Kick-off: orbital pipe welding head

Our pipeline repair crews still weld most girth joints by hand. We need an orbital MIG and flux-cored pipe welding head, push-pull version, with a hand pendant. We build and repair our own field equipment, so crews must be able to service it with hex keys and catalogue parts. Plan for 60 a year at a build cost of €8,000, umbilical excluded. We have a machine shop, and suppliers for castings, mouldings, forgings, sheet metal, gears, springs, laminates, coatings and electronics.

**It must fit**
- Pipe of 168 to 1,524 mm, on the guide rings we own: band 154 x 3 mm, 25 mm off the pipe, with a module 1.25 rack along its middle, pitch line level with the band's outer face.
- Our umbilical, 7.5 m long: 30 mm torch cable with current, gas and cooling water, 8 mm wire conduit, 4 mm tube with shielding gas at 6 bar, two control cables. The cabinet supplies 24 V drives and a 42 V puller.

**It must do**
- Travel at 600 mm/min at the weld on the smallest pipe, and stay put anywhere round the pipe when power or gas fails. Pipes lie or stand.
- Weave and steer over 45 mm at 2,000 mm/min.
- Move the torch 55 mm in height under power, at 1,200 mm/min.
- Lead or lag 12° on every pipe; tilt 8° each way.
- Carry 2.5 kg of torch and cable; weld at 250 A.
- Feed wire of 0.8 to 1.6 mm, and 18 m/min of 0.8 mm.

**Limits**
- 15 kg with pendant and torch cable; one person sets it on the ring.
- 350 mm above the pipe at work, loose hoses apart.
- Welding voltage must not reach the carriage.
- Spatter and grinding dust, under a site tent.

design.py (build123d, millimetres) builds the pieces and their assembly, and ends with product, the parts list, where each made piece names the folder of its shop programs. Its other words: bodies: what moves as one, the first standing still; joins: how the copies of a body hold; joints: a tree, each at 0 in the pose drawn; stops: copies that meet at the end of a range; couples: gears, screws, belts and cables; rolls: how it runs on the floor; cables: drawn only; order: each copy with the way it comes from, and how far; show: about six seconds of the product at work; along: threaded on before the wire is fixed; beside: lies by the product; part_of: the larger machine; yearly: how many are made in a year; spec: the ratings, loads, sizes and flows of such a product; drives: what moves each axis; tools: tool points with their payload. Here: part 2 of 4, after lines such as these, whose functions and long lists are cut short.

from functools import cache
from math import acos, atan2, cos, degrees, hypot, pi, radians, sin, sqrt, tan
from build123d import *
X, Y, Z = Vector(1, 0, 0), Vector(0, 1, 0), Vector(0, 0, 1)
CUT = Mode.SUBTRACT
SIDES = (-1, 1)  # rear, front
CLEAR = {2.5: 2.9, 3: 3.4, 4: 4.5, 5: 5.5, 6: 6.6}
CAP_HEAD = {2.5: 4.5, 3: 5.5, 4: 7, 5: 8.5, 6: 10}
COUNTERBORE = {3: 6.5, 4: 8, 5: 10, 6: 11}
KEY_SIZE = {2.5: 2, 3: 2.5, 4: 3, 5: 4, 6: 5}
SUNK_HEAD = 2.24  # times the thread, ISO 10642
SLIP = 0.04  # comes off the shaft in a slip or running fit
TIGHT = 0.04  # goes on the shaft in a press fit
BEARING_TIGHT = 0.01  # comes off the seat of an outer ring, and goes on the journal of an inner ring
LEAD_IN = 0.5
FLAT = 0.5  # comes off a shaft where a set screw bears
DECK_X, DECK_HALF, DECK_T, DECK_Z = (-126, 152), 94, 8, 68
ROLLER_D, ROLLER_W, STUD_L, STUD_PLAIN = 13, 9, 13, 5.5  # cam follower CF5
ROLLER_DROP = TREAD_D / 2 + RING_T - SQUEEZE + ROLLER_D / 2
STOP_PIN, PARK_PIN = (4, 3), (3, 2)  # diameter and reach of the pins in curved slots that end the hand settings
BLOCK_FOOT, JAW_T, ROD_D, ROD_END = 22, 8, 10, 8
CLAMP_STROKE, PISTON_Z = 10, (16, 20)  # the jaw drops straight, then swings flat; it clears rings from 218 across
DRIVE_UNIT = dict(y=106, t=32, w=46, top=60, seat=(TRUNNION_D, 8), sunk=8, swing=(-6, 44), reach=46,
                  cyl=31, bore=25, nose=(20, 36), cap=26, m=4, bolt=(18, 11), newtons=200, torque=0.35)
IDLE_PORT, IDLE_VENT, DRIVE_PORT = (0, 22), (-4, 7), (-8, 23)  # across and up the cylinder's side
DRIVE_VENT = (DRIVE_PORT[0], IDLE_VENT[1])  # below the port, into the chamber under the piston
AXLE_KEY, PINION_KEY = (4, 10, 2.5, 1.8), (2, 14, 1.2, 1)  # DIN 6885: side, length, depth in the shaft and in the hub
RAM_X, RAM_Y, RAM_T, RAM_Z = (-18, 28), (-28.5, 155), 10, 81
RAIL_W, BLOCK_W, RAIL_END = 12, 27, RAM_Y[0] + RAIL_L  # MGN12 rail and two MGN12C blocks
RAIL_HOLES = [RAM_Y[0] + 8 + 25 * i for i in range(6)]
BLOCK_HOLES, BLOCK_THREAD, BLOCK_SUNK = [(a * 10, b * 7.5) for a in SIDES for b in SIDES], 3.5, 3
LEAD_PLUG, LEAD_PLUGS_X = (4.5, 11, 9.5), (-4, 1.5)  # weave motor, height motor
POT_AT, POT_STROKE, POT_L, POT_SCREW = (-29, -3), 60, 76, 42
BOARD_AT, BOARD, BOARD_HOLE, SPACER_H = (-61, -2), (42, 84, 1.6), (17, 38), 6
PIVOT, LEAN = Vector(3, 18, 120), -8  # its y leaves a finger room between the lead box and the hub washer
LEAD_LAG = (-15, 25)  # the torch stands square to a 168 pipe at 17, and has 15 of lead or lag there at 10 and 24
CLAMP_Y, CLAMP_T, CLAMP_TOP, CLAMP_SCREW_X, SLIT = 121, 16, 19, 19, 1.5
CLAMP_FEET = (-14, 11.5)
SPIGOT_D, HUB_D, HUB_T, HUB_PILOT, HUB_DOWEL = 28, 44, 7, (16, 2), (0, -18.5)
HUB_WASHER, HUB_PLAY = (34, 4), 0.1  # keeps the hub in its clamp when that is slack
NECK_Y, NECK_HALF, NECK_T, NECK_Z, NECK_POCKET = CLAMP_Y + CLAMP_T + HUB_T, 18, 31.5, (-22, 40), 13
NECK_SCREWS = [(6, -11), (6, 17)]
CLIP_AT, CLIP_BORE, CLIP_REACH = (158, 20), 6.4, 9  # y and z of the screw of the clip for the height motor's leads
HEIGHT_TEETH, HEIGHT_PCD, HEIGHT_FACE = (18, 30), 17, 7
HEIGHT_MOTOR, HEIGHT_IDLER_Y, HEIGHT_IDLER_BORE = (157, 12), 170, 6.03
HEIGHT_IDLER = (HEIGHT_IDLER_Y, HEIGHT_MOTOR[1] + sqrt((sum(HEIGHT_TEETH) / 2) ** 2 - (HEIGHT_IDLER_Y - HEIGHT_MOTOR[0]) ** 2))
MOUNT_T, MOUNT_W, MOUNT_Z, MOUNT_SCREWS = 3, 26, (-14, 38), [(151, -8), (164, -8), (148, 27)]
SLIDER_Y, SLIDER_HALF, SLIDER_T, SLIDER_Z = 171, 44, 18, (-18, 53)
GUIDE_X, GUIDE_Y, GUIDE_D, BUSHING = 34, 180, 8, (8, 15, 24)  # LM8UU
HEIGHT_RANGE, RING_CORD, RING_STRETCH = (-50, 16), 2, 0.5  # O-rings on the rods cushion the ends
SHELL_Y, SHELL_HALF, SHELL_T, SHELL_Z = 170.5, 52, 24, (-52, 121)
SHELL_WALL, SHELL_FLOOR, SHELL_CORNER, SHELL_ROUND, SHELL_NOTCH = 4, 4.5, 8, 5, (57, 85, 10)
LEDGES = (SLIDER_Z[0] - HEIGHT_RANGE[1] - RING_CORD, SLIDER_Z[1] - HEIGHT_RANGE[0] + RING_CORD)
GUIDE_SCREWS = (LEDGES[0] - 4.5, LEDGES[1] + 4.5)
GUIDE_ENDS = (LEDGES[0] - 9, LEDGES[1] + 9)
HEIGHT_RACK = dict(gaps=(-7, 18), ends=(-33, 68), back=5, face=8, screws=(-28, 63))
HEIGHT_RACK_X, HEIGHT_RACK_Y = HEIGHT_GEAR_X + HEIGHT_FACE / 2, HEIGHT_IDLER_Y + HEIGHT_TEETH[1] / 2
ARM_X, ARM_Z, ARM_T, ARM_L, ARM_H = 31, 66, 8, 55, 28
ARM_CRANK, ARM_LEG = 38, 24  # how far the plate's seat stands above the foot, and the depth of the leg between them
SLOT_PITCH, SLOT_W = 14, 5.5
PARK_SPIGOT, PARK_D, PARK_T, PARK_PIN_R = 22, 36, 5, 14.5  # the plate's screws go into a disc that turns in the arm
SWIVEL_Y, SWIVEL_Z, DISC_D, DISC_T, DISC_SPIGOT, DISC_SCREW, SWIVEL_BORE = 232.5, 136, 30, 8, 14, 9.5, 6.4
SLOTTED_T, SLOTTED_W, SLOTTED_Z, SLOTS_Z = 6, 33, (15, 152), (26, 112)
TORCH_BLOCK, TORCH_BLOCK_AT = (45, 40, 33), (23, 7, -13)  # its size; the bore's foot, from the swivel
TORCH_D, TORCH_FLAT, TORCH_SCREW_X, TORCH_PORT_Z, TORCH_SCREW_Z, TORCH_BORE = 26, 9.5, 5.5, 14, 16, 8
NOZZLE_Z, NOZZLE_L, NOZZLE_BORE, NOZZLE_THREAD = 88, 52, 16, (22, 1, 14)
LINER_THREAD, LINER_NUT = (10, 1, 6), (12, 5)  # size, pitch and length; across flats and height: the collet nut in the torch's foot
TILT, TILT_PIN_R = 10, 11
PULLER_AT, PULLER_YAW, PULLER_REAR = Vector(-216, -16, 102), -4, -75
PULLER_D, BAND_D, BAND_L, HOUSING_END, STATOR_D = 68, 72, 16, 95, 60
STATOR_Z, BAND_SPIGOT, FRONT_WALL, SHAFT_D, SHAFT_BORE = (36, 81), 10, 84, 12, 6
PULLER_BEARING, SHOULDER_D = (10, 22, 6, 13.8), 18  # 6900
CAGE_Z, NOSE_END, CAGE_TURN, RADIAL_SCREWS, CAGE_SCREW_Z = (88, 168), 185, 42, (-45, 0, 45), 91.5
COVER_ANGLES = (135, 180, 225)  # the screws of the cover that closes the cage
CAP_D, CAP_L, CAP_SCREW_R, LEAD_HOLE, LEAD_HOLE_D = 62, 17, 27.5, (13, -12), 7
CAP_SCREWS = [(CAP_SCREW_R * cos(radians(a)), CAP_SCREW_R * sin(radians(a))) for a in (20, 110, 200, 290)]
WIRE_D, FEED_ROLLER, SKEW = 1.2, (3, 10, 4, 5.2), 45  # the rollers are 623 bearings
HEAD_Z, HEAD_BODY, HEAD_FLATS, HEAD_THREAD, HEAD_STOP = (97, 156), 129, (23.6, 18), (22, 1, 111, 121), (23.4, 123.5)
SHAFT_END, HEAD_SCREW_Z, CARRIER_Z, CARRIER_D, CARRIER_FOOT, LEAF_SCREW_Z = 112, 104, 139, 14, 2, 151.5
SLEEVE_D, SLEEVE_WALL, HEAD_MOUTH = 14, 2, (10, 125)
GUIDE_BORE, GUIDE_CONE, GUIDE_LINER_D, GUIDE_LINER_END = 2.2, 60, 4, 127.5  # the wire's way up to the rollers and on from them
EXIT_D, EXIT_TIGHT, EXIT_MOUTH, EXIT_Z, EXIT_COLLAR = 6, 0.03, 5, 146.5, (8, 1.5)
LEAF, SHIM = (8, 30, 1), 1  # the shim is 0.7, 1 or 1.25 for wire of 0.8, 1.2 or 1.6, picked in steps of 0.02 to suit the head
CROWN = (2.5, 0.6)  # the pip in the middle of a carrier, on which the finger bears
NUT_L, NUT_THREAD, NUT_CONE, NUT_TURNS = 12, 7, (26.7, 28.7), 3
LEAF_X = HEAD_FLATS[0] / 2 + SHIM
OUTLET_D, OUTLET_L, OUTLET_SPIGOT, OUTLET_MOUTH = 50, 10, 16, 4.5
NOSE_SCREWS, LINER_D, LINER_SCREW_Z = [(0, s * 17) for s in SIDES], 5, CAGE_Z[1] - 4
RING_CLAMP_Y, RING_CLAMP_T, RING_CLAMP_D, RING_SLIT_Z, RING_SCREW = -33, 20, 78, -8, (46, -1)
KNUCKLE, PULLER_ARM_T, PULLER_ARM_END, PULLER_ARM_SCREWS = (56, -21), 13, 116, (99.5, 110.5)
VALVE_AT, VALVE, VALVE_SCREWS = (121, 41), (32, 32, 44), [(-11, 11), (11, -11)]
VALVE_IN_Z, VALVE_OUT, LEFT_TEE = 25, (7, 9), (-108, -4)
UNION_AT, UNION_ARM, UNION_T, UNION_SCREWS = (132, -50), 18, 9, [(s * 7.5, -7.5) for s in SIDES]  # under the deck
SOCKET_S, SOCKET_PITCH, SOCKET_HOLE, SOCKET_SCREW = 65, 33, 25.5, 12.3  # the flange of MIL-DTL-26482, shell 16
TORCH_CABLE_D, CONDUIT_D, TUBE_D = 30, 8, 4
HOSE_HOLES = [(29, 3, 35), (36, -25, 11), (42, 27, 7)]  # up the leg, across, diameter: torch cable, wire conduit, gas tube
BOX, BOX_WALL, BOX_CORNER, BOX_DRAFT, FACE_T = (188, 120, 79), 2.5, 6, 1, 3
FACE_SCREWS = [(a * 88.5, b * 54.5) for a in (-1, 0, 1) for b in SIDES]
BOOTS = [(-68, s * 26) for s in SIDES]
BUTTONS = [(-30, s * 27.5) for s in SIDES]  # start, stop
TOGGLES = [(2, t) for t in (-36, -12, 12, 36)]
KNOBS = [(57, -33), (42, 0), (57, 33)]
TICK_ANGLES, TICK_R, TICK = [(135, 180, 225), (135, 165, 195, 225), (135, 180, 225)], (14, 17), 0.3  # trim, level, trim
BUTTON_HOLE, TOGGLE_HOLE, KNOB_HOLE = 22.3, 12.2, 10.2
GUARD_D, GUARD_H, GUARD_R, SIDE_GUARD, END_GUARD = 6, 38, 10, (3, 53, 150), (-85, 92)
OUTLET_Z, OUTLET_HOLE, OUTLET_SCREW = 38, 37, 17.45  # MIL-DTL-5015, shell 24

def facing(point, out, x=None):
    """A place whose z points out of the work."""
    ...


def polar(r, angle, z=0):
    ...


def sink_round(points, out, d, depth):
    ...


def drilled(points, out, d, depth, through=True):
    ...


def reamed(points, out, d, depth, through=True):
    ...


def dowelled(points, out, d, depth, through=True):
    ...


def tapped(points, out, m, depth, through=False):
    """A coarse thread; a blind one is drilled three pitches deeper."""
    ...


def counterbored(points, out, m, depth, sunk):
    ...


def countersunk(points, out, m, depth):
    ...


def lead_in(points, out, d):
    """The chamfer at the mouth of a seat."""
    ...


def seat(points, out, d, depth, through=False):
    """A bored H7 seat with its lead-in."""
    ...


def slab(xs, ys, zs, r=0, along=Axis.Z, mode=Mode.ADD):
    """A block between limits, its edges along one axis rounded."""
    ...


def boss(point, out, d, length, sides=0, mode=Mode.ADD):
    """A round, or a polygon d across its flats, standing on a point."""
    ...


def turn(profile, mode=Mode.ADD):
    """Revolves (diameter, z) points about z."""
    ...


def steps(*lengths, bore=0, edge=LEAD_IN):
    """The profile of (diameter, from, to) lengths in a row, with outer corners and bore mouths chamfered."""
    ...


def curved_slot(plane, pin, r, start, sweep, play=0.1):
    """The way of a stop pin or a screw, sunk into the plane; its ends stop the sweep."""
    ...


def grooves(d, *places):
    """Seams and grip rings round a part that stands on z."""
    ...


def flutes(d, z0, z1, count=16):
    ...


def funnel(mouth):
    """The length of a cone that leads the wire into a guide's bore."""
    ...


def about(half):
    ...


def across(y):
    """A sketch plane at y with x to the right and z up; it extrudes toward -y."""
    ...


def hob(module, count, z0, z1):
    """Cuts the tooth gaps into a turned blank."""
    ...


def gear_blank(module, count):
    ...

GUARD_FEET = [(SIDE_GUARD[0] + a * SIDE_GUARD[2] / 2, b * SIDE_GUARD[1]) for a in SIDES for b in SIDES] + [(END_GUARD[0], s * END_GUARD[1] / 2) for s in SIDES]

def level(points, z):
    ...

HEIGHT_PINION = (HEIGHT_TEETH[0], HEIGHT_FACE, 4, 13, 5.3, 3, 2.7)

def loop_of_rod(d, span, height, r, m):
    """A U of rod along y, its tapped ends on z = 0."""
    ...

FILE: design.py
# ================================================================ height slide
@cache
def make_ram_clamp():
    """Origin on the lead and lag axis, at the rear face."""
    xs, foot = [x - PIVOT.X for x in RAM_X], RAM_Z + RAM_T - PIVOT.Z
    with BuildPart() as clamp:
        slab(xs, (0, CLAMP_T), (foot, CLAMP_TOP))
        chamfer(clamp.edges().filter_by(Axis.Y).group_by(Axis.Z)[-1].sort_by(Axis.X)[0], 6)
        seat([(0, CLAMP_T, 0)], Y, SPIGOT_D, CLAMP_T, True)
        curved_slot(Plane(facing((0, CLAMP_T, 0), Y, X)), STOP_PIN, -HUB_DOWEL[1], 90 + LEAD_LAG[0], LEAD_LAG[1] - LEAD_LAG[0])
        slab((0, xs[1]), (0, CLAMP_T), about(SLIT / 2), mode=CUT)
        tapped([(x, CLAMP_T / 2, foot) for x in CLAMP_FEET], -Z, 5, 12)
        drilled([(CLAMP_SCREW_X, CLAMP_T / 2, CLAMP_TOP)], Z, CLEAR[5], CLAMP_TOP, False)
        tapped([(CLAMP_SCREW_X, CLAMP_T / 2, 0)], Z, 5, 13)
    return clamp.part


@cache
def make_lean_hub():
    face = CLAMP_T + HUB_T
    with BuildPart() as hub:
        turn(steps((SPIGOT_D - SLIP, -HUB_PLAY, CLAMP_T), (HUB_D, CLAMP_T, face), (HUB_PILOT[0] - SLIP, face, face + HUB_PILOT[1]), bore=CLEAR[6]))
        reamed([(HUB_DOWEL[0], -HUB_DOWEL[1], face)], Z, STOP_PIN[0] + 0.01, HUB_T)
        tapped([(0, -HUB_D / 2, CLAMP_T + HUB_T / 2)], -Y, 3, 8)  # for the screw that points to the lean
    return hub.part


@cache
def make_hub_washer():
    (d, t), head = HUB_WASHER, SUNK_HEAD * 6
    with BuildPart() as washer:
        turn(steps((d, 0, t))[:-2] + [(head, t), (CLEAR[6], t - (head - CLEAR[6]) / 2), (CLEAR[6], 0)])
    return washer.part


@cache
def make_height_neck():
    """Houses the height gears. Origin on the lead and lag axis, at the rear face."""
    floor = NECK_POCKET - NECK_HALF
    with BuildPart() as neck:
        slab(about(NECK_HALF), (0, NECK_T), NECK_Z)
        chamfer(neck.edges().filter_by(Axis.X).group_by(Axis.Z)[-1].sort_by(Axis.Y)[0], 8)
        for (y, z), count in zip((HEIGHT_MOTOR, HEIGHT_IDLER), HEIGHT_TEETH):
            sink_round([(-NECK_HALF, y - NECK_Y, z)], -X, gear_blank(1, count) + 2, NECK_POCKET)
        dowelled([(floor, HEIGHT_IDLER[0] - NECK_Y, HEIGHT_IDLER[1])], -X, 6, NECK_HALF - floor)
        tapped([(-NECK_HALF, y - NECK_Y, z) for y, z in MOUNT_SCREWS], -X, 3, 6.5)
        seat([(0, 0, 0)], -Y, HUB_PILOT[0], HUB_PILOT[1] + 0.5)
        tapped([(0, HUB_PILOT[1] + 0.5, 0)], -Y, 6, 13.5)
        dowelled([(HUB_DOWEL[0], 0, HUB_DOWEL[1])], -Y, STOP_PIN[0], 6, False)
        tapped([(x, NECK_T, z) for x, z in NECK_SCREWS], Y, 5, 10)
        tapped([(NECK_HALF, CLIP_AT[0] - NECK_Y, CLIP_AT[1])], X, 3, 7)
    return neck.part


HEIGHT_FACE_SCREWS = [polar(HEIGHT_PCD / 2, a) for a in (90, 270)]


@cache
def make_motor_mount():
    """Origin on the height motor's axis, at the face that it bears on; x runs toward the torch, y up."""
    with BuildPart() as mount:
        slab((NECK_Y - HEIGHT_MOTOR[0], NECK_Y - HEIGHT_MOTOR[0] + MOUNT_W), [z - HEIGHT_MOTOR[1] for z in MOUNT_Z], (0, MOUNT_T), 3)
        reamed([(0, 0, MOUNT_T)], Z, 8, MOUNT_T)
        countersunk([p + Z * MOUNT_T for p in HEIGHT_FACE_SCREWS], Z, 2.5, MOUNT_T)
        drilled([(y - HEIGHT_MOTOR[0], z - HEIGHT_MOTOR[1], MOUNT_T) for y, z in MOUNT_SCREWS], Z, CLEAR[3], MOUNT_T)
    return mount.part


@cache
def make_height_slider():
    """Stands still on the neck while the shell runs past it. Origin on the lead and lag axis, at the rear face."""
    with BuildPart() as slider:
        slab(about(SLIDER_HALF), (0, SLIDER_T), SLIDER_Z)
        slab(about(NECK_HALF + 0.05), (0, NECK_Y + NECK_T - SLIDER_Y), SLIDER_Z, mode=CUT)
        slab((HEIGHT_RACK_X - 5.5, HEIGHT_RACK_X + 5.5), (HEIGHT_RACK_Y - 2 - SLIDER_Y, SLIDER_T), SLIDER_Z, mode=CUT)
        slab((-NECK_HALF - 2, HEIGHT_RACK_X + 5.5), (0, SLIDER_T), (HEIGHT_IDLER[1] - 17.5, HEIGHT_IDLER[1] + 17.5), 3.2, Axis.Y, CUT)
        counterbored([(x, SLIDER_T, z) for x, z in NECK_SCREWS], Y, 5, SLIDER_Y + SLIDER_T - NECK_Y - NECK_T, 5.5)
        bores = [(s * GUIDE_X, GUIDE_Y - SLIDER_Y) for s in SIDES]
        reamed(level(bores, SLIDER_Z[1]), Z, BUSHING[1] + 0.02, SLIDER_Z[1] - SLIDER_Z[0])
    return slider.part


@cache
def make_height_idler():
    with BuildPart() as gear:
        turn(steps((12, -HEIGHT_PINION[4], 0), (gear_blank(1, HEIGHT_TEETH[1]), 0, HEIGHT_FACE), bore=HEIGHT_IDLER_BORE, edge=0.3))
        hob(1, HEIGHT_TEETH[1], 0, HEIGHT_FACE)
    return gear.part


ARM_SCREWS = [(ARM_X + ARM_T / 2, ARM_Z + s * SLOT_PITCH / 2) for s in SIDES]
HEIGHT_RACK_SCREWS = [(HEIGHT_RACK_X, HEIGHT_IDLER[1] + z) for z in HEIGHT_RACK["screws"]]
GUIDE_BED = GUIDE_Y + GUIDE_D / 2 - SHELL_Y


@cache
def make_height_shell():
    """Travels with the torch and shields the slide. Origin level with the lead and lag axis, on the open back."""
    inside, ends, floor = SHELL_HALF - SHELL_WALL, (SHELL_Z[0] + SHELL_WALL, SHELL_Z[1] - SHELL_WALL), SHELL_T - SHELL_FLOOR
    with BuildPart() as shell:
        slab(about(SHELL_HALF), (0, SHELL_T), SHELL_Z, SHELL_CORNER, Axis.Y)
        fillet(shell.faces().sort_by(Axis.Y)[-1].edges(), SHELL_ROUND)
        slab(about(inside), (0, GUIDE_BED - 6), ends, 5.5, Axis.Y, CUT)
        slab(about(inside), (0, floor), LEDGES, 3.2, Axis.Y, CUT)
        for s in SIDES:
            slab((s * GUIDE_X - GUIDE_D / 2 - 0.02, s * GUIDE_X + GUIDE_D / 2 + 0.02), (0, GUIDE_BED), ends, 2.7, Axis.Y, CUT)
        slab((-SHELL_HALF, -inside), about(SHELL_NOTCH[2]), SHELL_NOTCH[:2], mode=CUT)
        tapped([(s * GUIDE_X, GUIDE_BED, z) for s in SIDES for z in GUIDE_SCREWS], -Y, 3, 5.5)
        countersunk([(x, floor, z) for x, z in ARM_SCREWS], -Y, 4, SHELL_FLOOR)
        countersunk([(x, SHELL_T, z) for x, z in HEIGHT_RACK_SCREWS], Y, 3, SHELL_FLOOR)
    return shell.part


@cache
def make_guide_rod():
    with BuildPart() as rod:
        turn(steps((GUIDE_D, *GUIDE_ENDS), edge=0))
        drilled([(0, -GUIDE_D / 2, z) for z in GUIDE_SCREWS], -Y, 3.2, GUIDE_D)
    return rod.part


# ================================================================ torch
PARK_Y = SWIVEL_Y - SHELL_Y - SHELL_T


@cache
def make_torch_arm():
    """Origin in the middle of its foot's left edge."""
    with BuildPart() as arm:
        low, high = ARM_CRANK - ARM_H / 2, ARM_CRANK + ARM_H / 2
        with BuildSketch(Plane.YZ) as side:
            Polygon((0, -ARM_H / 2), (ARM_LEG, -ARM_H / 2), (ARM_LEG, low), (ARM_L, low), (ARM_L, high), (0, high), align=None)
            fillet(side.vertices().sort_by_distance((ARM_LEG, low, 0))[0], 5.5)
        extrude(amount=ARM_T)
        fillet(arm.edges().filter_by(Axis.X).group_by(Axis.Y)[-1], 3)
        seat([(0, PARK_Y, ARM_CRANK)], -X, PARK_SPIGOT, ARM_T, True)
        dowelled([(0, PARK_Y - PARK_PIN_R, ARM_CRANK)], -X, PARK_PIN[0], ARM_T)
        tapped([(ARM_T / 2, 0, s * SLOT_PITCH / 2) for s in SIDES], -Y, 4, 9)
    return arm.part


@cache
def make_park_disc():
    """The nut of both of the plate's screws, which pinch the arm between it and the plate. Slack, it turns half round with the plate."""
    end = ARM_T - 0.5
    with BuildPart() as disc:
        turn(steps((PARK_D, -PARK_T, 0), (PARK_SPIGOT - SLIP, 0, end)))
        curved_slot(Plane.XY, PARK_PIN, PARK_PIN_R, 180, 180)
        tapped([(s * SLOT_PITCH / 2, 0, end) for s in SIDES], Z, 5, end + PARK_T, True)
    return disc.part


@cache
def make_slotted_plate():
    """Origin on the swivel's axis, at the left face."""
    with BuildPart() as plate:
        slab((0, SLOTTED_T), about(SLOTTED_W / 2), [z - SWIVEL_Z for z in SLOTTED_Z], 3, Axis.X)
        with BuildSketch(Plane.YZ):
            with Locations(*[(s * SLOT_PITCH / 2, sum(SLOTS_Z) / 2 - SWIVEL_Z) for s in SIDES]):
                SlotOverall(SLOTS_Z[1] - SLOTS_Z[0], SLOT_W, rotation=90)
        extrude(amount=SLOTTED_T, mode=CUT)
        seat([(SLOTTED_T, 0, 0)], X, DISC_SPIGOT, SLOTTED_T, True)
    return plate.part


@cache
def make_swivel_seat():
    with BuildPart() as disc:
        turn(steps((DISC_SPIGOT + TIGHT, 0.5 - SLOTTED_T, 0), (DISC_D, 0, DISC_T), bore=SWIVEL_BORE))
        curved_slot(Plane.XY.offset(DISC_T), STOP_PIN, TILT_PIN_R, -TILT, 2 * TILT)
    return disc.part


@cache
def make_swivel_disc():
    with BuildPart() as disc:
        turn(steps((DISC_D, 0, DISC_T), bore=6))
        countersunk([(0, s * DISC_SCREW, 0) for s in SIDES], -Z, 3, DISC_T)
        dowelled([(TILT_PIN_R, 0, 0)], -Z, STOP_PIN[0], DISC_T)
    return disc.part


@cache
def make_torch_block():
    """Insulates the torch from the head. Origin at the foot of the torch's bore."""
    (w, l, h), (x, y, z) = TORCH_BLOCK, TORCH_BLOCK_AT
    with BuildPart() as block:
        slab((-x, w - x), about(l / 2), (0, h), 3)
        seat([(0, 0, h)], Z, TORCH_D, h, True)
        drilled([(w - x, 0, TORCH_PORT_Z)], X, 14.5, w - x - TORCH_D / 2 + 3)
        tapped([(-x, -y, -z + s * DISC_SCREW) for s in SIDES], -X, 3, 7)
        drilled([(-x, -y, -z)], -X, 7, 2.5, False)  # clears the swivel screw's tip
        tapped([(s * TORCH_SCREW_X, -l / 2, TORCH_SCREW_Z) for s in SIDES], -Y, 4, l / 2 - TORCH_FLAT, True)
    return block.part


@cache
def make_nozzle():
    """Screws on the insulator."""
    m, pitch, deep = NOZZLE_THREAD
    with BuildPart() as nozzle:
        turn([(m + 0.6, 0), (25, 0), (26, 0.5), (26, 22), (19, NOZZLE_L), (NOZZLE_BORE, NOZZLE_L), (NOZZLE_BORE, 38), (m - pitch, 22), (m - pitch, deep), (m, deep), (m, 0.3)])
    return nozzle.part


# ================================================================ wire puller
@cache
def make_puller_arm():
    """A second barrier between the live wire and the carriage. Origin on the puller's axis, at the front face."""
    x, z = KNUCKLE
    foot = DECK_Z - PULLER_AT.Z
    with BuildPart() as arm:
        with BuildSketch(across(0)) as side:
            Polygon((x - 10, foot), (PULLER_ARM_END, foot), (PULLER_ARM_END, foot + PULLER_ARM_T), (x + 10, foot + PULLER_ARM_T), (x + 10, z + 10), (x - 10, z + 10), align=None)
            fillet(side.vertices().sort_by_distance((x + 10, foot + PULLER_ARM_T, 0))[0], 5.5)
        extrude(amount=RING_CLAMP_T)
        drilled([(x, -RING_CLAMP_T, z)], -Y, CLEAR[6], RING_CLAMP_T)
        tapped([(v, -RING_CLAMP_T / 2, foot) for v in PULLER_ARM_SCREWS], -Z, 5, PULLER_ARM_T, True)
    return arm.part


RING_EAR, RING_LUG = 52, (70, -30)


@cache
def make_puller_clamp():
    """Origin on the puller's axis, at the rear face."""
    x, top = RING_SCREW
    r, under = RING_CLAMP_D / 2, RING_SLIT_Z - SLIT / 2
    with BuildPart() as clamp:
        with BuildSketch(across(RING_CLAMP_T)) as side:
            Circle(r)
            Polygon((0, RING_LUG[1]), RING_LUG, (RING_LUG[0], under), (RING_EAR, under), (RING_EAR, top), (0, top), align=None)
            for z in (top, RING_LUG[1]):
                fillet(side.vertices().sort_by_distance((sqrt(r * r - z * z), z, 0))[0], 2.7 if z == top else 5.5)
        extrude(amount=RING_CLAMP_T)
        sink_round([(0, 0, 0)], -Y, PULLER_D, RING_CLAMP_T)
        lead_in([(0, 0, 0)], -Y, PULLER_D)
        slab((0, RING_EAR), (0, RING_CLAMP_T), (under, under + SLIT), mode=CUT)
        tapped([(KNUCKLE[0], 0, KNUCKLE[1])], -Y, 6, RING_CLAMP_T, True)
        drilled([(x, RING_CLAMP_T / 2, top)], Z, CLEAR[4], top - RING_SLIT_Z, False)
        tapped([(x, RING_CLAMP_T / 2, RING_SLIT_Z)], Z, 4, 10.5)
    return clamp.part


BAND_SCREW_Z = BAND_L + BAND_SPIGOT / 2


@cache
def make_puller_housing():
    """The puller's pieces share one origin: on the wire, at the back of the end shield."""
    od, width = PULLER_BEARING[1] - BEARING_TIGHT, PULLER_BEARING[2]
    d = PULLER_D - SLIP
    with BuildPart() as housing:
        turn([(STATOR_D + 1, BAND_L), (d - 1, BAND_L), (d, BAND_L + 0.5), (d, HOUSING_END - 1), (d - 2, HOUSING_END), (SHOULDER_D, HOUSING_END), (SHOULDER_D, FRONT_WALL + width), (od, FRONT_WALL + width),
              (od, FRONT_WALL + 0.5), (od + 1, FRONT_WALL), (STATOR_D - 6, FRONT_WALL), (STATOR_D - 6, STATOR_Z[1]), (STATOR_D, STATOR_Z[1]), (STATOR_D, BAND_L + 0.5)])
        for a in RADIAL_SCREWS:
            drilled([polar(PULLER_D / 2, a, BAND_SCREW_Z)], polar(1, a), CLEAR[3], (PULLER_D - STATOR_D) / 2 + 0.5)
            tapped([polar(PULLER_D / 2, a, CAGE_SCREW_Z)], polar(1, a), 3, 7.5)
        for a in COVER_ANGLES:
            tapped([polar(PULLER_D / 2, a, CAGE_SCREW_Z)], polar(1, a), 3, 7.5)
    return housing.part


@cache
def make_puller_shield():
    """The rear end shield, with the rear bearing."""
    od, width = PULLER_BEARING[1] - BEARING_TIGHT, PULLER_BEARING[2]
    end = BAND_L + BAND_SPIGOT
    with BuildPart() as shield:
        turn(steps((BAND_D, 0, BAND_L), (STATOR_D - SLIP, BAND_L, end), edge=0.8)[:-2] + [(od + 1, end), (od, end - 0.5), (od, end - width), (SHOULDER_D, end - width), (SHOULDER_D, 12), (44, 12), (44, 0)])
        tapped(level(CAP_SCREWS, 0), -Z, 3, 7.5)
        drilled(level([LEAD_HOLE], end), Z, 5, end - 12)
        for a in RADIAL_SCREWS:
            tapped([polar(STATOR_D / 2, a, BAND_SCREW_Z)], polar(1, a), 3, 6.8)
    return shield.part


CAP_EAR = 4


@cache
def make_puller_cap():
    """Closes the motor, and takes its lead and the wire conduit."""
    with BuildPart() as cap:
        turn([(44, 0), (CAP_D, 0), (CAP_D, 5 - CAP_L), (CAP_D - 10, -CAP_L), (12, -CAP_L), (12, 10 - CAP_L), (44, 10 - CAP_L)])
        with BuildSketch(Plane.XY.offset(-CAP_L)):
            for x, y in CAP_SCREWS:
                with Locations(Location((x, y), degrees(atan2(y, x)))):
                    SlotCenterPoint((4, 0), (0, 0), 7.5)
        extrude(amount=CAP_L - CAP_EAR, dir=Z, mode=CUT)
        drilled(level(CAP_SCREWS, -CAP_EAR), -Z, CLEAR[3], CAP_EAR)
        drilled(level([LEAD_HOLE], -CAP_L), -Z, LEAD_HOLE_D, 10)
    return cap.part


@cache
def make_puller_cage():
    """A half shell that carries the outlet past the roller head."""
    z0, z1 = CAGE_Z
    with BuildPart() as cage:
        turn([(PULLER_D, z0), (BAND_D, z0), (BAND_D, NOSE_END - 1.5), (BAND_D - 3, NOSE_END), (OUTLET_SPIGOT, NOSE_END), (OUTLET_SPIGOT, z1 + 0.5), (OUTLET_SPIGOT + 1, z1), (PULLER_D, z1)])
        slab((-BAND_D, 0), about(BAND_D), CAGE_Z, mode=CUT)
        for a in RADIAL_SCREWS:
            drilled([polar(BAND_D / 2, a, CAGE_SCREW_Z)], polar(1, a), CLEAR[3], 3)
        countersunk(level(NOSE_SCREWS, NOSE_END), Z, 3, NOSE_END - z1)
    return cage.part


@cache
def make_puller_cover():
    """Closes the cage's open half over the whirling roller head."""
    z0, z1 = CAGE_Z[0], CAGE_Z[1] - 0.2
    with BuildPart() as cover:
        turn(steps((BAND_D, z0, z1), bore=PULLER_D, edge=0))
        slab((-0.1, BAND_D), about(BAND_D), CAGE_Z, mode=CUT)
        for a in COVER_ANGLES:
            drilled([polar(BAND_D / 2, a, CAGE_SCREW_Z)], polar(1, a), CLEAR[3], 3)
    return cover.part


@cache
def make_wire_outlet():
    """Socket for the liner, which a set screw holds."""
    z, floor = CAGE_Z[1], LINER_SCREW_Z - 3.5
    with BuildPart() as outlet:
        turn([(OUTLET_MOUTH, z - OUTLET_L), (OUTLET_D - 6, z - OUTLET_L), (OUTLET_D, z - OUTLET_L + 3), (OUTLET_D, z), (OUTLET_SPIGOT - 0.1, z), (OUTLET_SPIGOT - 0.1, NOSE_END - 0.5), (OUTLET_SPIGOT - 1.1, NOSE_END),
              (LINER_D + 0.1, NOSE_END), (LINER_D + 0.1, floor), (GUIDE_BORE, floor), (GUIDE_BORE, z - OUTLET_L + funnel(OUTLET_MOUTH))])
        tapped(level(NOSE_SCREWS, z), Z, 3, OUTLET_L, True)
        drilled([(-OUTLET_D / 2, 0, LINER_SCREW_Z)], -X, CLEAR[4], OUTLET_D / 4, False)
        tapped([(-OUTLET_D / 4, 0, LINER_SCREW_Z)], -X, 4, OUTLET_D / 4 - 1.5, True)
    return outlet.part


@cache
def make_puller_shaft():
    journal, rear, front = PULLER_BEARING[0] + BEARING_TIGHT, BAND_L + BAND_SPIGOT, FRONT_WALL + PULLER_BEARING[2] + 1
    with BuildPart() as shaft:
        turn(steps((journal, rear - 8, rear), (SHAFT_D, rear, FRONT_WALL), (journal, FRONT_WALL, front), (PULLER_BEARING[0] - SLIP, front, SHAFT_END), bore=SHAFT_BORE, edge=0.3))
    return shaft.part


SLEEVE_END = SHAFT_END + SLEEVE_WALL


@cache
def make_head_sleeve():
    """Insulates the live roller head from the motor's shaft; the head's set screw bears on its flat."""
    z0, bore = HEAD_Z[0] - 1, PULLER_BEARING[0]
    with BuildPart() as sleeve:
        turn(steps((SLEEVE_D - SLIP, z0, SLEEVE_END))[:-2] + [(SHAFT_BORE, SLEEVE_END), (SHAFT_BORE, SHAFT_END), (bore, SHAFT_END), (bore, z0 + LEAD_IN), (bore + 2 * LEAD_IN, z0)])
        slab((SLEEVE_D / 2 - FLAT, SLEEVE_D), about(SLEEVE_D), (HEAD_SCREW_Z - 3, HEAD_SCREW_Z + 3), mode=CUT)
    return sleeve.part


@cache
def make_exit_guide():
    """Catches the wire's tip behind the rollers."""
    end = HEAD_Z[1] + EXIT_COLLAR[1]
    with BuildPart() as guide:
        outside = steps((EXIT_D + EXIT_TIGHT, EXIT_Z, HEAD_Z[1]), (EXIT_COLLAR[0], HEAD_Z[1], end), edge=0.3)[:-2]
        turn(outside + [(GUIDE_BORE, end), (GUIDE_BORE, EXIT_Z + funnel(EXIT_MOUTH)), (EXIT_MOUTH, EXIT_Z)])
    return guide.part


@cache
def make_roller_head():
    """Whirls its two skewed rollers round the wire, which a cone leads up to them."""
    (z0, z1), (m, _, t0, t1), (w, h), (collar, stop) = HEAD_Z, HEAD_THREAD, HEAD_FLATS, HEAD_STOP
    with BuildPart() as head:
        outside = [(19, z0), (20, z0 + 0.5), (20, t0), (m, t0 + 1), (m, t1), (20, t1), (20, stop), (collar, stop), (collar, HEAD_BODY), (29, HEAD_BODY), (29, z1)]
        leaving = [(EXIT_D + 0.6, z1), (EXIT_D, z1 - 0.3), (EXIT_D, CARRIER_Z + 3)]
        entering = [(GUIDE_BORE, CARRIER_Z + 3), (GUIDE_BORE, HEAD_MOUTH[1] + funnel(HEAD_MOUTH[0])), HEAD_MOUTH, (HEAD_MOUTH[0], SLEEVE_END)]
        turn(outside + leaving + entering + [(SLEEVE_D, SLEEVE_END), (SLEEVE_D, z0 + 0.5), (SLEEVE_D + 1, z0)])
        with BuildSketch(Plane.XY.offset(HEAD_BODY - 1)):
            Circle(20)
            Rectangle(w, h, mode=CUT)
        extrude(amount=z1 - HEAD_BODY + 1, mode=CUT)
        drilled([(w / 2, 0, CARRIER_Z)], X, CARRIER_D - 3, w)
        for s in SIDES:
            seat([(s * w / 2, 0, CARRIER_Z)], X * s, CARRIER_D, w / 2 - CARRIER_FOOT + 0.4)  # its floor keeps the carrier when there is no wire
            tapped([(s * w / 2, 0, LEAF_SCREW_Z)], X * s, 3, 6)
        tapped([(10, 0, HEAD_SCREW_Z)], X, 4, 4, True)
    return head.part


ROLLER_X = (WIRE_D + FEED_ROLLER[1]) / 2
CARRIER_SLOT = ROLLER_X + FEED_ROLLER[1] / 2 + 0.3


@cache
def make_roller_carrier():
    """z is measured from the wire, x runs along the roller's pin; the pressure finger bears on the pip in the groove, and sets the skew."""
    with BuildPart() as carrier:
        turn(steps((CARRIER_D - SLIP, CARRIER_FOOT, LEAF_X + 0.8), edge=0.3))
        slab(about(FEED_ROLLER[2] / 2 + 0.15), about(FEED_ROLLER[1] / 2 + 1), (0, CARRIER_SLOT), 1.6, mode=CUT)
        with Locations(Pos(0, 0, LEAF_X - CROWN[1]) * Rot(0, 0, SKEW)):
            Box(2 * CARRIER_D, LEAF[0] + 0.2, 2, align=(Align.CENTER, Align.CENTER, Align.MIN), mode=CUT)
        boss((0, 0, LEAF_X), -Z, *CROWN)
        dowelled([(CARRIER_D / 2, 0, ROLLER_X)], X, FEED_ROLLER[0], CARRIER_D)
    return carrier.part


@cache
def make_pressure_finger():
    """Origin at its screw."""
    with BuildPart() as leaf:
        slab(about(LEAF[0] / 2), (3.5 - LEAF[1], 3.5), (0, LEAF[2]), 1)
        sink_round([(0, 0, LEAF[2])], Z, 3.2, LEAF[2])
    return leaf.part


@cache
def make_pressure_nut():
    """Its cone rides up the tails of the pressure fingers. It is run up tight to its stop, three turns from first touch:
    that bends each tail, and loads each roller with 145 to 170 N."""
    m = HEAD_THREAD[0]
    with BuildPart() as nut:
        turn(steps((34, 0, NUT_L))[:-2] + [(NUT_CONE[1], NUT_L), (NUT_CONE[0], NUT_THREAD), (m, NUT_THREAD), (m, 0.5), (m + 1, 0)])
    return nut.part


# ================================================================ pendant
BOX_SLOPE = tan(radians(BOX_DRAFT))


def box_section(z, inset):
    with BuildSketch(Plane.XY.offset(z)) as outline:
        less = inset + (BOX[2] - z) * BOX_SLOPE
        RectangleRounded(BOX[0] - 2 * less, BOX[1] - 2 * less, max(BOX_CORNER - less, 3))
    return outline.sketch


def box_outside(top):
    with BuildPart(mode=Mode.PRIVATE) as box:
        loft([box_section(0, 0), box_section(top, 0)])
    return box.part


def box_room(top):
    """The hollow, with a post for each of the face's screws."""
    with BuildPart(mode=Mode.PRIVATE) as room:
        loft([box_section(BOX_WALL, BOX_WALL), box_section(top, BOX_WALL)])
        fillet(room.faces().sort_by(Axis.Z)[0].edges(), 2.5)
        with Locations(*level(FACE_SCREWS, BOX[2])):
            Cone(4.5 + BOX[2] * BOX_SLOPE, 4.5 - BOX[2] * BOX_SLOPE, 2 * BOX[2], mode=CUT)
    return room.part


OUTLET_WALL = facing((BOX[0] / 2 - (BOX[2] - OUTLET_Z) * BOX_SLOPE, 0, OUTLET_Z), (1, 0, -BOX_SLOPE), Y)
OUTLET_SCREWS = [(a * OUTLET_SCREW, b * OUTLET_SCREW) for a in SIDES for b in SIDES]
BOX_THREAD = 8.5


@cache
def make_pendant_box():
    """A stock die-cast box, whose lid the face replaces. Origin in the middle of its underside."""
    with BuildPart() as box:
        add(box_outside(BOX[2]))
        add(box_room(BOX[2]), mode=CUT)
        with Locations(OUTLET_WALL):
            Cylinder(OUTLET_HOLE / 2, 3 * BOX_WALL, mode=CUT)
            with Locations(*OUTLET_SCREWS):
                Cylinder(CLEAR[3] / 2, 3 * BOX_WALL, mode=CUT)
        sink_round(level(FACE_SCREWS, BOX[2]), Z, 3, BOX_THREAD)
    return box.part


@cache
def make_pendant_face():
    with BuildPart() as face:
        slab(about(BOX[0] / 2), about(BOX[1] / 2), (0, FACE_T), BOX_CORNER)
        for points, d in ((BUTTONS, BUTTON_HOLE), (BOOTS + TOGGLES, TOGGLE_HOLE), (KNOBS, KNOB_HOLE), (GUARD_FEET, CLEAR[3])):
            sink_round(level(points, FACE_T), Z, d, FACE_T)
        countersunk(level(FACE_SCREWS, FACE_T), Z, 3, FACE_T)
        for (x, y), angles in zip(KNOBS, TICK_ANGLES):
            with Locations(*[Pos(x, y, FACE_T) * Rot(0, 0, a) * Pos(TICK_R[0], 0, 0) for a in angles]):
                Box(TICK_R[1] - TICK_R[0], TICK, TICK, align=(Align.MIN, Align.CENTER, Align.MAX), mode=CUT)
    return face.part

@cache
def make_side_guard():
    return loop_of_rod(GUARD_D, SIDE_GUARD[2], GUARD_H, GUARD_R, 3)


@cache
def make_end_guard():
    return loop_of_rod(GUARD_D, END_GUARD[1], GUARD_H, GUARD_R, 3)


# ================================================================ standard parts
def rounds(*lengths, bore=0, edge=0):
    with BuildPart(mode=Mode.PRIVATE) as part:
        turn(steps(*lengths, bore=bore, edge=edge))
    return part.part


def shank(m, length):
    return [(0, -length), (0.78 * m, -length), (m, 0.12 * m - length)]


@cache
def cap_screw(m, length):
    d = CAP_HEAD[m]
    with BuildPart() as screw:
        turn(shank(m, length) + [(m, 0), (d, 0), (d, 0.9 * m), (0.9 * d, m), (0, m)])
        boss((0, 0, m), -Z, KEY_SIZE[m], 0.55 * m, 6, CUT)
    return screw.part


@cache
def sunk_screw(m, length):
    d = SUNK_HEAD * m
    with BuildPart() as screw:
        turn(shank(m, length) + [(m, (m - d) / 2), (d, 0), (0, 0)])
        boss((0, 0, 0), -Z, 0.63 * m, 0.44 * m, 6, CUT)
    return screw.part


@cache
def button_screw(m, length):
    with BuildPart() as screw:
        turn(shank(m, length) + [(m, 0), (1.9 * m, 0), (1.9 * m, 0.1 * m), (1.5 * m, 0.38 * m), (0.85 * m, 0.55 * m), (0, 0.55 * m)])
        boss((0, 0, 0.55 * m), -Z, 0.65 * m, 0.35 * m, 6, CUT)
    return screw.part


@cache
def set_screw(m, length):
    with BuildPart() as screw:
        turn(shank(m, length) + [(m, 0), (0, 0)])
        boss((0, 0, 0), -Z, m / 2, m / 2, 6, CUT)
    return screw.part


@cache
def hex_nut(m, flats, height):
    with BuildPart() as nut:
        boss((0, 0, 0), Z, flats, height, 6)
        sink_round([(0, 0, height)], Z, m, height)
    return nut.part


@cache
def ring(bore, outside, length):
    return rounds((outside, 0, length), bore=bore)


def bush(bore, outside, length):
    return rounds((outside + TIGHT, 0, length), bore=bore, edge=0.3)


@cache
def dowel(d, length):
    return rounds((d, 0, length), edge=d / 10)


def inner_ring(bore, outside, width, inner):
    return rounds((inner, 0, width), bore=bore, edge=width / 20)


def outer_ring(bore, outside, width, inner):
    return rounds((outside, 0, width), bore=inner + 0.6, edge=width / 20)


@cache
def make_o_ring():
    with BuildPart() as part:
        Torus((GUIDE_D - RING_STRETCH + RING_CORD) / 2, RING_CORD / 2)
    return part.part


@cache
def make_key():
    """Origin at its square end."""
    side, length = AXLE_KEY[:2]
    with BuildPart() as key:
        slab((0, side), about(side / 2), (side / 2 - length, 0))
        boss((0, 0, side / 2 - length), X, side, side)
    return key.part


# ================================================================ bought units
# gearhead diameter and length, motor diameter and length, pilot diameter and length, shaft diameter and length, face thread
TRAVEL_UNIT = (36, 33, 43, 76, 18, 2, 8, 26, 3)
WEAVE_UNIT = (28, 24, 28, 38, 10, 2, 6, 24, 3)  # the motor's length includes its brake
HEIGHT_UNIT = (22, 30, 26, 44, 8, 1.5, 4, 15, 2.5)
FACE_THREAD = 6


def gearhead(unit, screws):
    """Its face lies on z = 0 and its shaft points up."""
    d, length, _, _, pilot, pilot_l, shaft, _, m = unit
    with BuildPart() as head:
        turn(steps((d, -length, 0), (pilot - SLIP, 0, pilot_l), edge=0.4))
        grooves(d, -FACE_THREAD - 2)
        sink_round([(0, 0, pilot_l)], Z, shaft + 0.06, pilot_l + 12)
        sink_round(screws, Z, m, FACE_THREAD)
    return head.part


def motor_can(unit):
    _, head, d, length, *_ = unit
    with BuildPart() as can:
        turn(steps((d, -head - length, -head), edge=0))
        if d > unit[0]:
            fillet(can.edges().filter_by(GeomType.CIRCLE), d / 12)  # under its shrink sleeve
    return can.part


def motor_shaft(unit):
    d, length = unit[6:8]
    with BuildPart() as shaft:
        turn(steps((d - 0.02, -11.9, length), edge=0.3))
        if unit is TRAVEL_UNIT:
            side, key_l, sunk, _ = PINION_KEY
            slab((0, d / 2 - sunk + side), about(side / 2), (length - 2 - key_l, length - 2), 0.9, Axis.X)
        else:
            slab((-d, FLAT - d / 2), about(d), (3, length), mode=CUT)
    return shaft.part


@cache
def make_encoder_cap():
    d, z = WEAVE_UNIT[2], -WEAVE_UNIT[1] - WEAVE_UNIT[3]
    with BuildPart() as cap:
        turn(steps((d + 1, z - 3, z)))
        for a in (130, 310):
            boss(polar(10, a, z - 3), -Z, 5.5, 2)
            with Locations(polar(10, a, z - 5)):
                Box(6, 0.8, 2, mode=CUT)
    return cap.part


def cylinder_body(unit):
    """Swing clamp cylinder: its spring draws the rod straight up; gas lowers it, and at the bottom a cam in the piston turns it a quarter."""
    w, t, h, m, (nose, nose_l) = unit["w"], unit["t"], unit["cyl"], unit["m"], unit["nose"]
    with BuildPart() as body:
        slab(about(w / 2), about(t / 2), (0, h), 1)
        boss((0, 0, 0), -Z, nose - SLIP, nose_l)
        sink_round([(0, 0, -nose_l)], -Z, ROD_D + 0.06, nose_l + 12)
        turn(steps((unit["bore"], PISTON_Z[0] - CLAMP_STROKE - 0.02, PISTON_Z[1] + 0.02), (unit["bore"] - 4, PISTON_Z[1] + 0.02, h - 3), edge=0), CUT)
        sink_round([(0, 0, h)], Z, unit["cap"], 3)
        counterbored([(s * unit["bolt"][0], s * unit["bolt"][1], h) for s in SIDES], Z, m, h, CYLINDER_SUNK)
        for x, (y, z) in cylinder_ports(unit):
            sink_round([(x * w / 2, y, z)], X * x, 5, 5)
            sink_round([(x * w / 2, y, z)], X * x, 2.5, w / 2)
    return body.part


CYLINDER_SUNK = 4.5


def cylinder_ports(unit):
    return [(1, DRIVE_PORT), (1, DRIVE_VENT)] if unit is DRIVE_UNIT else [(-1, IDLE_PORT), (1, IDLE_VENT)]


def cylinder_cap(unit):
    d, h = unit["cap"], unit["cyl"]
    with BuildPart() as cap:
        turn(steps((d, h - 3, h), edge=0))
        sink_round([polar(0.41 * d, a, h) for a in (125, 305)], Z, 0.24 * d, 2)
    return cap.part


def clamp_piston(unit):
    return rounds((unit["bore"] - SLIP, *PISTON_Z), bore=ROD_END + SLIP, edge=0.3)


def piston_rod(unit):
    """Turns in its piston. Origin on the jaw."""
    with BuildPart() as rod:
        z0, z1 = (ROLLER_DROP + unit["top"] + z for z in PISTON_Z)
        turn(steps((ROD_END - 0.02, *about(JAW_T / 2)), (ROD_D - SLIP, JAW_T / 2, z0 - 0.02), (ROD_END, z0 - 0.02, z1 + 0.02), (ROD_D, z1 + 0.02, z1 + 2), edge=0.3))
        sink_round([(ROD_END / 2, 0, 0)], X, 3, ROD_END)
    return rod.part


@cache
def make_follower_stud():
    with BuildPart() as stud:
        turn(steps((5, -STUD_L, -STUD_PLAIN), (4.99, -STUD_PLAIN, 0), (8.5, 0, 0.5), (7, 0.5, ROLLER_W + 0.6), (8.5, ROLLER_W + 0.6, ROLLER_W + 1), edge=0))
        boss((0, 0, ROLLER_W + 1), -Z, 3, 3, 6, CUT)
    return stud.part


@cache
def make_follower_roller():
    return rounds((ROLLER_D, 0.55, ROLLER_W + 0.55), bore=7.06)


def port_stub():
    boss((0, 0, 0), -Z, 5, 3.5)
    boss((0, 0, 0), Z, 8, 4, 6)


@cache
def make_straight_fitting():
    with BuildPart() as fitting:
        port_stub()
        turn(steps((9.5, 4, 13), (6, 13, 14.5), (9, 14.5, 16), edge=0.4))
        sink_round([(0, 0, 16)], Z, 4, 11)
        sink_round([(0, 0, 5)], Z, 2, 8.5)
    return fitting.part


def tube_sockets(centre, ways, length):
    """The arms of a push-in fitting, each with its release collar."""
    for out in ways:
        for d, z0, z1 in ((7.5, 0, length - 9), (9, length - 9, length - 2.5), (6, length - 2.5, length - 1.5), (9, length - 1.5, length)):
            boss(centre + out * z0, out, d, z1 - z0)
    for out in ways:
        sink_round([centre + out * length], out, TUBE_D, 10)
        sink_round([centre + out * length], out, 2, length + 1.5)


def branch_fitting(height, length, ways=(X,)):
    """An elbow or a tee for 4 mm tube; its branches lie along x."""
    with BuildPart() as fitting:
        port_stub()
        boss((0, 0, 4), Z, 7, height - 4)
        boss((-4, 0, height), X, 9, 8)
        tube_sockets(Z * height, ways, length)
        sink_round([(0, 0, -3.5)], -Z, 1.8, height + 3.5)
    return fitting.part


@cache
def make_union_tee():
    """Origin at the crossing of its arms."""
    with BuildPart() as tee:
        slab(about(11), (-11, 4), about(UNION_T / 2), 3)
        tube_sockets(Vector(), (-X, X, -Y), UNION_ARM)
        sink_round(level(UNION_SCREWS, UNION_T / 2), Z, 3.2, UNION_T)
    return tee.part


ELBOW, TEE_H, TEE_HALF, CHECK_L = (9, 14), 15, 16, 34


@cache
def make_vent():
    with BuildPart() as vent:
        turn(steps((5, -3.5, 0), (11, 0, 3.5), edge=0.6))
    return vent.part


@cache
def make_check_valve():
    with BuildPart() as valve:
        port_stub()
        turn(steps((7, 4, 7), (10, 7, CHECK_L - 10), edge=0.4))
        boss((0, 0, CHECK_L - 10), Z, 9.5, 10, 6)
        sink_round([(0, 0, CHECK_L)], Z, 4, 11)
        sink_round([(0, 0, CHECK_L)], Z, 2, CHECK_L + 3.5)
    return valve.part


VALVE_PORTS = [((0, -VALVE[1] / 2, VALVE_IN_Z), -Y), ((VALVE[0] / 2, *VALVE_OUT), X), ((0, 0, 0), -Z)]  # supply, outlet, exhaust


@cache
def make_valve_body():
    w, l, h = VALVE
    with BuildPart() as body:
        slab(about(w / 2), about(l / 2), (0, h), 1.5)
        sink_round(level(VALVE_SCREWS, 0), -Z, 4, 10)
        for point, out in VALVE_PORTS:
            sink_round([point], out, 5, 5)
        for s in SIDES:  # the screws of its top
            sink_round([(s * 12, s * 12, h)], Z, COUNTERBORE[3], 3)
            boss((s * 12, s * 12, h - 3), Z, CAP_HEAD[3], 3)
            boss((s * 12, s * 12, h), -Z, KEY_SIZE[3], 1.6, 6, CUT)
    return body.part


@cache
def make_rail():
    """MGN12; origin on the ram's underside."""
    with BuildPart() as rail:
        slab(about(RAIL_W / 2), (RAM_Y[0], RAIL_END), (-8, 0))
        for s in SIDES:
            slab((s * 5, s * 6), (RAM_Y[0], RAIL_END), (-6.5, -4.5), mode=CUT)
        for d, depth in ((3.5, 8), (6, 4.5)):
            sink_round([(0, y, -8) for y in RAIL_HOLES], -Z, d, depth)
    return rail.part


@cache
def make_rail_block():
    """MGN12C; origin on the deck."""
    with BuildPart() as block:
        slab(about(BLOCK_W / 2), about(17.35), (0, 10))
        slab(about(6.03), about(18), (4.97, 10), mode=CUT)
        for s in SIDES:
            slab((s * 5.03, s * 6.5), about(17.35), (6.53, 8.47))
        sink_round(level(BLOCK_HOLES, 0), -Z, 3, BLOCK_THREAD)
    return block.part


@cache
def make_spacer():
    with BuildPart() as spacer:
        boss((0, 0, 0), Z, 5.5, SPACER_H, 6)
        boss((0, 0, 0), -Z, 3, 6)
        sink_round([(0, 0, SPACER_H)], Z, 3, 5.2)
    return spacer.part


POT_H, POT_TAB = 12, RAM_X[0] - POT_AT[0]


@cache
def make_pot_body():
    with BuildPart() as pot:
        slab(about(6.5), about(POT_L / 2), (0, POT_H))
        slab(about(4), about(POT_SCREW + 4), (0, 2))
        slab(about(2.05), about(POT_STROKE / 2 + 5), (POT_H - 4.05, POT_H), mode=CUT)
        sink_round([(0, s * POT_SCREW, 2) for s in SIDES], Z, CLEAR[3], 2)
    return pot.part


@cache
def make_pot_wiper():
    z = RAM_Z + RAM_T / 2 - DECK_Z
    with BuildPart() as wiper:
        slab(about(2), about(5), (POT_H - 4, POT_H + 2))
        slab((0, POT_TAB), about(5), (POT_H + 0.3, POT_H + 2))
        slab((POT_TAB - 2, POT_TAB), about(5), (POT_H + 2, z + 4))
        sink_round([(POT_TAB, 0, z)], X, CLEAR[3], 2)
    return wiper.part


@cache
def make_lead_plug():
    """A mated plug and socket, standing on edge."""
    w, l, h = LEAD_PLUG
    with BuildPart() as pair:
        slab(about(w / 2), (-l / 2, l / 4), (0, h))
        slab(about(w / 2 - 0.6), (l / 4, l / 2), (0.6, h - 0.6))
    return pair.part


@cache
def make_direction_switch():
    """Origin on the underside of the roof that it is mounted in."""
    with BuildPart() as switch:
        slab(about(6.5), about(4), (-10, 0))
        slab(about(5), about(0.4), (-15, -10))
        turn([(0, 0), (6, 0), (6, 8), (2.4, 8), (3.2, 16), (2.4, 17), (0, 17)])
    return switch.part


CLIP_T = 1
CLIP_EYE = Vector(0, CLIP_REACH, CLIP_BORE / 2 + CLIP_T)


@cache
def make_lead_clip():
    """Origin at its screw; the leads run along x."""
    with BuildPart() as clip:
        slab(about(4), (-4, CLIP_REACH), (0, 2 * CLIP_T))
        boss(CLIP_EYE - X * 4, X, CLIP_BORE + 2 * CLIP_T, 8)
        sink_round([CLIP_EYE + X * 4], X, CLIP_BORE, 8)
        sink_round([(0, 0, 2 * CLIP_T)], Z, CLEAR[3], 2 * CLIP_T)
    return clip.part


@cache
def make_gland():
    with BuildPart() as gland:
        turn([(7, -8), (12, -8), (12, 5.5), (16.7, 5.5), (16.7, 16), (12, 22), (7, 22)])
        boss((0, 0, 0), Z, 15, 3.5, 6)
        sink_round([(0, 0, 22)], Z, 7, 30)
    return gland.part


@cache
def grommet(bore, hole_d, wall, spout=0):
    sleeve = [(hole_d, -wall - 1 - spout, -wall - 1)] if spout else []
    return rounds(*sleeve, (hole_d + 3, -wall - 1, -wall), (hole_d, -wall, 0), (hole_d + 3, 0, 1), bore=bore)


def cable_bush(hole_d):
    return rounds((hole_d - SLIP, -2, 0), (hole_d + 2, 0, 1), bore=hole_d - 2)


@cache
def make_hose_clip():
    """Squeezes the grommet's spout on the torch cable, and so takes the umbilical's pull"""
    d = HOSE_HOLES[0][2] - 0.4
    with BuildPart() as clip:
        turn(steps((d + 1.6, 0, 9), bore=d, edge=0))
        slab((d / 2 + 0.2, d / 2 + 6), about(7), (0, 9), 2, Axis.Y)
    return clip.part


SOCKET_BARREL = (25, -17, -4)
SHELLS = {
    "Slide socket": [(27, 2.5, 41), (24, 41, 43), (29, 43, 51)],
    "Drive socket": [(24, 2.5, 10), (27, 10, 24), (25, 24, 38), (29, 38, 50), (23, 50, 60), (17, 60, 68)],
    "Slide plug": [(12, -72, -62), (26, -62, -24), (31, -24, -4)],
    "Drive plug": [(20, -54, -44), (29, -44, -32), (25, -32, -22), (31, -22, -18), (29, -18, -4)],
}


SHELL_FLUTES = {"Drive socket": [(29, 41, 47)], "Drive plug": [(29, -42, -35)]}
SHELL_SEAMS = {"Slide socket": [(27, 7)], "Drive socket": [(27, 17)], "Slide plug": [(31, -10, -20), (26, -40)], "Drive plug": [(29, -9)]}


def shell_marks(name):
    for ring_sizes in SHELL_FLUTES.get(name, []):
        flutes(*ring_sizes)
    for ring_sizes in SHELL_SEAMS[name]:
        grooves(*ring_sizes)


def cable_clamp(z, half):
    slab(about(4), about(half), (z - 3.5, z + 3.5), 3, Axis.X)
    for s in SIDES:
        boss((-4, s * (half - 3.5), z), -X, 4.5, 2)


def socket(name):
    lengths = SHELLS[name]
    with BuildPart() as part:
        turn(steps((SOCKET_BARREL[0], SOCKET_BARREL[1], 2.5), *lengths))
        shell_marks(name)
        slab(about(16), about(16), (0, 2.5), 3)
        sink_round([(a * SOCKET_SCREW, b * SOCKET_SCREW, 2.5) for a in SIDES for b in SIDES], Z, 3.2, 2.5)
        cable_clamp(lengths[-1][2] - 4, 16)
        sink_round([(0, 0, lengths[-1][2])], Z, 12, 12)
    return part.part


def plug(name):
    lengths = SHELLS[name]
    with BuildPart() as part:
        turn(steps(*lengths))
        shell_marks(name)
        cable_clamp(lengths[0][1] + 4, lengths[0][0] / 2 + 5)
        sink_round([(0, 0, SOCKET_BARREL[2])], Z, SOCKET_BARREL[0], SOCKET_BARREL[2] - SOCKET_BARREL[1])
        sink_round([(0, 0, lengths[0][1])], -Z, lengths[0][0] - 4, 9)
    return part.part


TORCH_END, TAIL_X = 118, TORCH_BLOCK[0] - TORCH_BLOCK_AT[0]


@cache
def make_torch_body():
    """Water-cooled machine torch; its tail brings current, gas and water."""
    h = TORCH_BLOCK[2]
    with BuildPart() as torch:
        turn(steps((TORCH_D - SLIP, 0, h), (32, h, h + 3), (27, h + 3, NOZZLE_Z - 2), (16, NOZZLE_Z - 2, NOZZLE_Z + 18), (13, NOZZLE_Z + 18, TORCH_END), bore=LINER_D))
        sink_round([(0, 0, TORCH_END - 9)], Z, TORCH_BORE, TORCH_END - 17)  # the gas flows round the liner
        slab(about(TORCH_D), (-TORCH_D, -TORCH_FLAT), (0, h), mode=CUT)
        sink_round([(TORCH_D / 2, 0, TORCH_PORT_Z)], X, 12, 9)
        sink_round([(TORCH_D / 2, 0, TORCH_PORT_Z)], X, 4, TORCH_D / 2)
        sink_round([(0, 0, TORCH_END)], Z, 6, 8)
        sink_round([(0, 0, 0)], -Z, LINER_THREAD[0], LINER_THREAD[2])
        sink_round([(7, 0, TORCH_END - 10)], X, 2, 14)
    return torch.part


@cache
def make_liner_nut():
    """Its collet grips the liner, and its O-ring keeps the gas in the torch."""
    (m, _, length), (flats, head) = LINER_THREAD, LINER_NUT
    with BuildPart() as nut:
        boss((0, 0, 0), -Z, m, length)
        boss((0, 0, 0), Z, flats, head, 6)
        sink_round([(0, 0, head)], Z, LINER_D, head + length)
    return nut.part


@cache
def make_torch_tail():
    with BuildPart() as tail:
        turn(steps((12, 5, TORCH_D / 2 + 1), (14, TORCH_D / 2 + 1, TAIL_X + 1), (33, TAIL_X + 1, TAIL_X + 16), edge=0))
        fillet(tail.edges().filter_by(GeomType.CIRCLE).sort_by(SortBy.RADIUS)[-2:], 4)
        sink_round([(0, 0, TAIL_X + 16)], Z, 4, TAIL_X + 16)
    return tail.part


@cache
def make_insulator():
    return rounds((26, -2, 0), (NOZZLE_THREAD[0], 0, NOZZLE_THREAD[2] - 2), bore=16)


@cache
def make_contact_tip():
    with BuildPart() as tip:
        turn([(3.5, -6), (6, -6), (6, 0), (8, 0), (8, 15), (4.5, 22), (1.4, 22), (1.4, -4)])
    return tip.part


BRUSH_Z = BAND_L + BAND_SPIGOT + 0.5


@cache
def make_stator():
    """The magnet ring, with the brush ring behind it."""
    z0, z1 = STATOR_Z
    with BuildPart() as stator:
        turn([(STATOR_D - SLIP, BRUSH_Z), (STATOR_D - SLIP, z1), (44, z1), (44, z0 - 1), (25, z0 - 1), (25, BRUSH_Z)])
    return stator.part


@cache
def make_rotor():
    """The commutator and the armature."""
    return rounds((24, BRUSH_Z, STATOR_Z[0]), (43, *STATOR_Z), bore=SHAFT_D + SLIP)


CONDUIT_NOSE, CONDUIT_SEAT = 33, 19


@cache
def make_conduit_fitting():
    """The conduit butts on the guide liner, which the fitting grips."""
    with BuildPart() as fitting:
        turn(steps((12, -8, 0), (14, 0, 13), (9.5, 13, CONDUIT_NOSE), edge=0))
        boss((0, 0, 13), Z, 19, 10, 6)
        grooves(9.5, 26, 30)
        sink_round([(0, 0, CONDUIT_NOSE)], Z, CONDUIT_D, CONDUIT_NOSE - CONDUIT_SEAT)
        sink_round([(0, 0, CONDUIT_NOSE)], Z, GUIDE_LINER_D - TIGHT, CONDUIT_NOSE + 8)
    return fitting.part


@cache
def make_toggle():
    """The panel parts have their origin on the face's underside."""
    with BuildPart() as switch:
        slab(about(14), about(7.5), (-18, 0), 1)
        turn([(0, 0), (12, 0), (12, 11), (3, 11), (4.5, 23), (3, 25), (0, 25)])
    return switch.part


@cache
def make_boot():
    with BuildPart() as boot:
        boss((0, 0, 0), Z, 19, 5, 6)
        turn([(0, 5), (19, 5), (17, 10), (13, 14), (12, 22), (9, 24), (0, 24)])
        sink_round([(0, 0, 0)], -Z, 12, 8.5)
        sink_round([(0, 0, 0)], -Z, 6, 22.5)
    return boot.part


@cache
def make_button_body():
    with BuildPart() as button:
        turn(steps((20, -38, -12), (22, -12, FACE_T), (29, FACE_T, FACE_T + 10), edge=0.8))
        sink_round([(0, 0, FACE_T + 10)], Z, 24.4, 5)
    return button.part


@cache
def make_trim_pot():
    return rounds((24, -13, 0), (10, 0, 8), (6, 8, 17))


@cache
def make_knob():
    with BuildPart() as knob:
        turn([(15, 8.5), (18, 8.5), (17, 20), (0, 20), (0, 17), (6, 17), (6, 8.5)])
    return knob.part


@cache
def make_knob_skirt():
    with BuildPart() as skirt:
        turn([(17, 4), (25, 4), (25, 5), (18, 8.5), (11, 8.5), (11, 7), (17, 7)])
    return skirt.part


@cache
def make_pendant_socket():
    with BuildPart() as part:
        turn(steps((OUTLET_HOLE - 1, -10, 3), (38, 3, 22)))
        slab(about(22.5), about(22.5), (0, 3), 5.6)
        sink_round(level(OUTLET_SCREWS, 3), Z, CLEAR[3], 3)
    return part.part
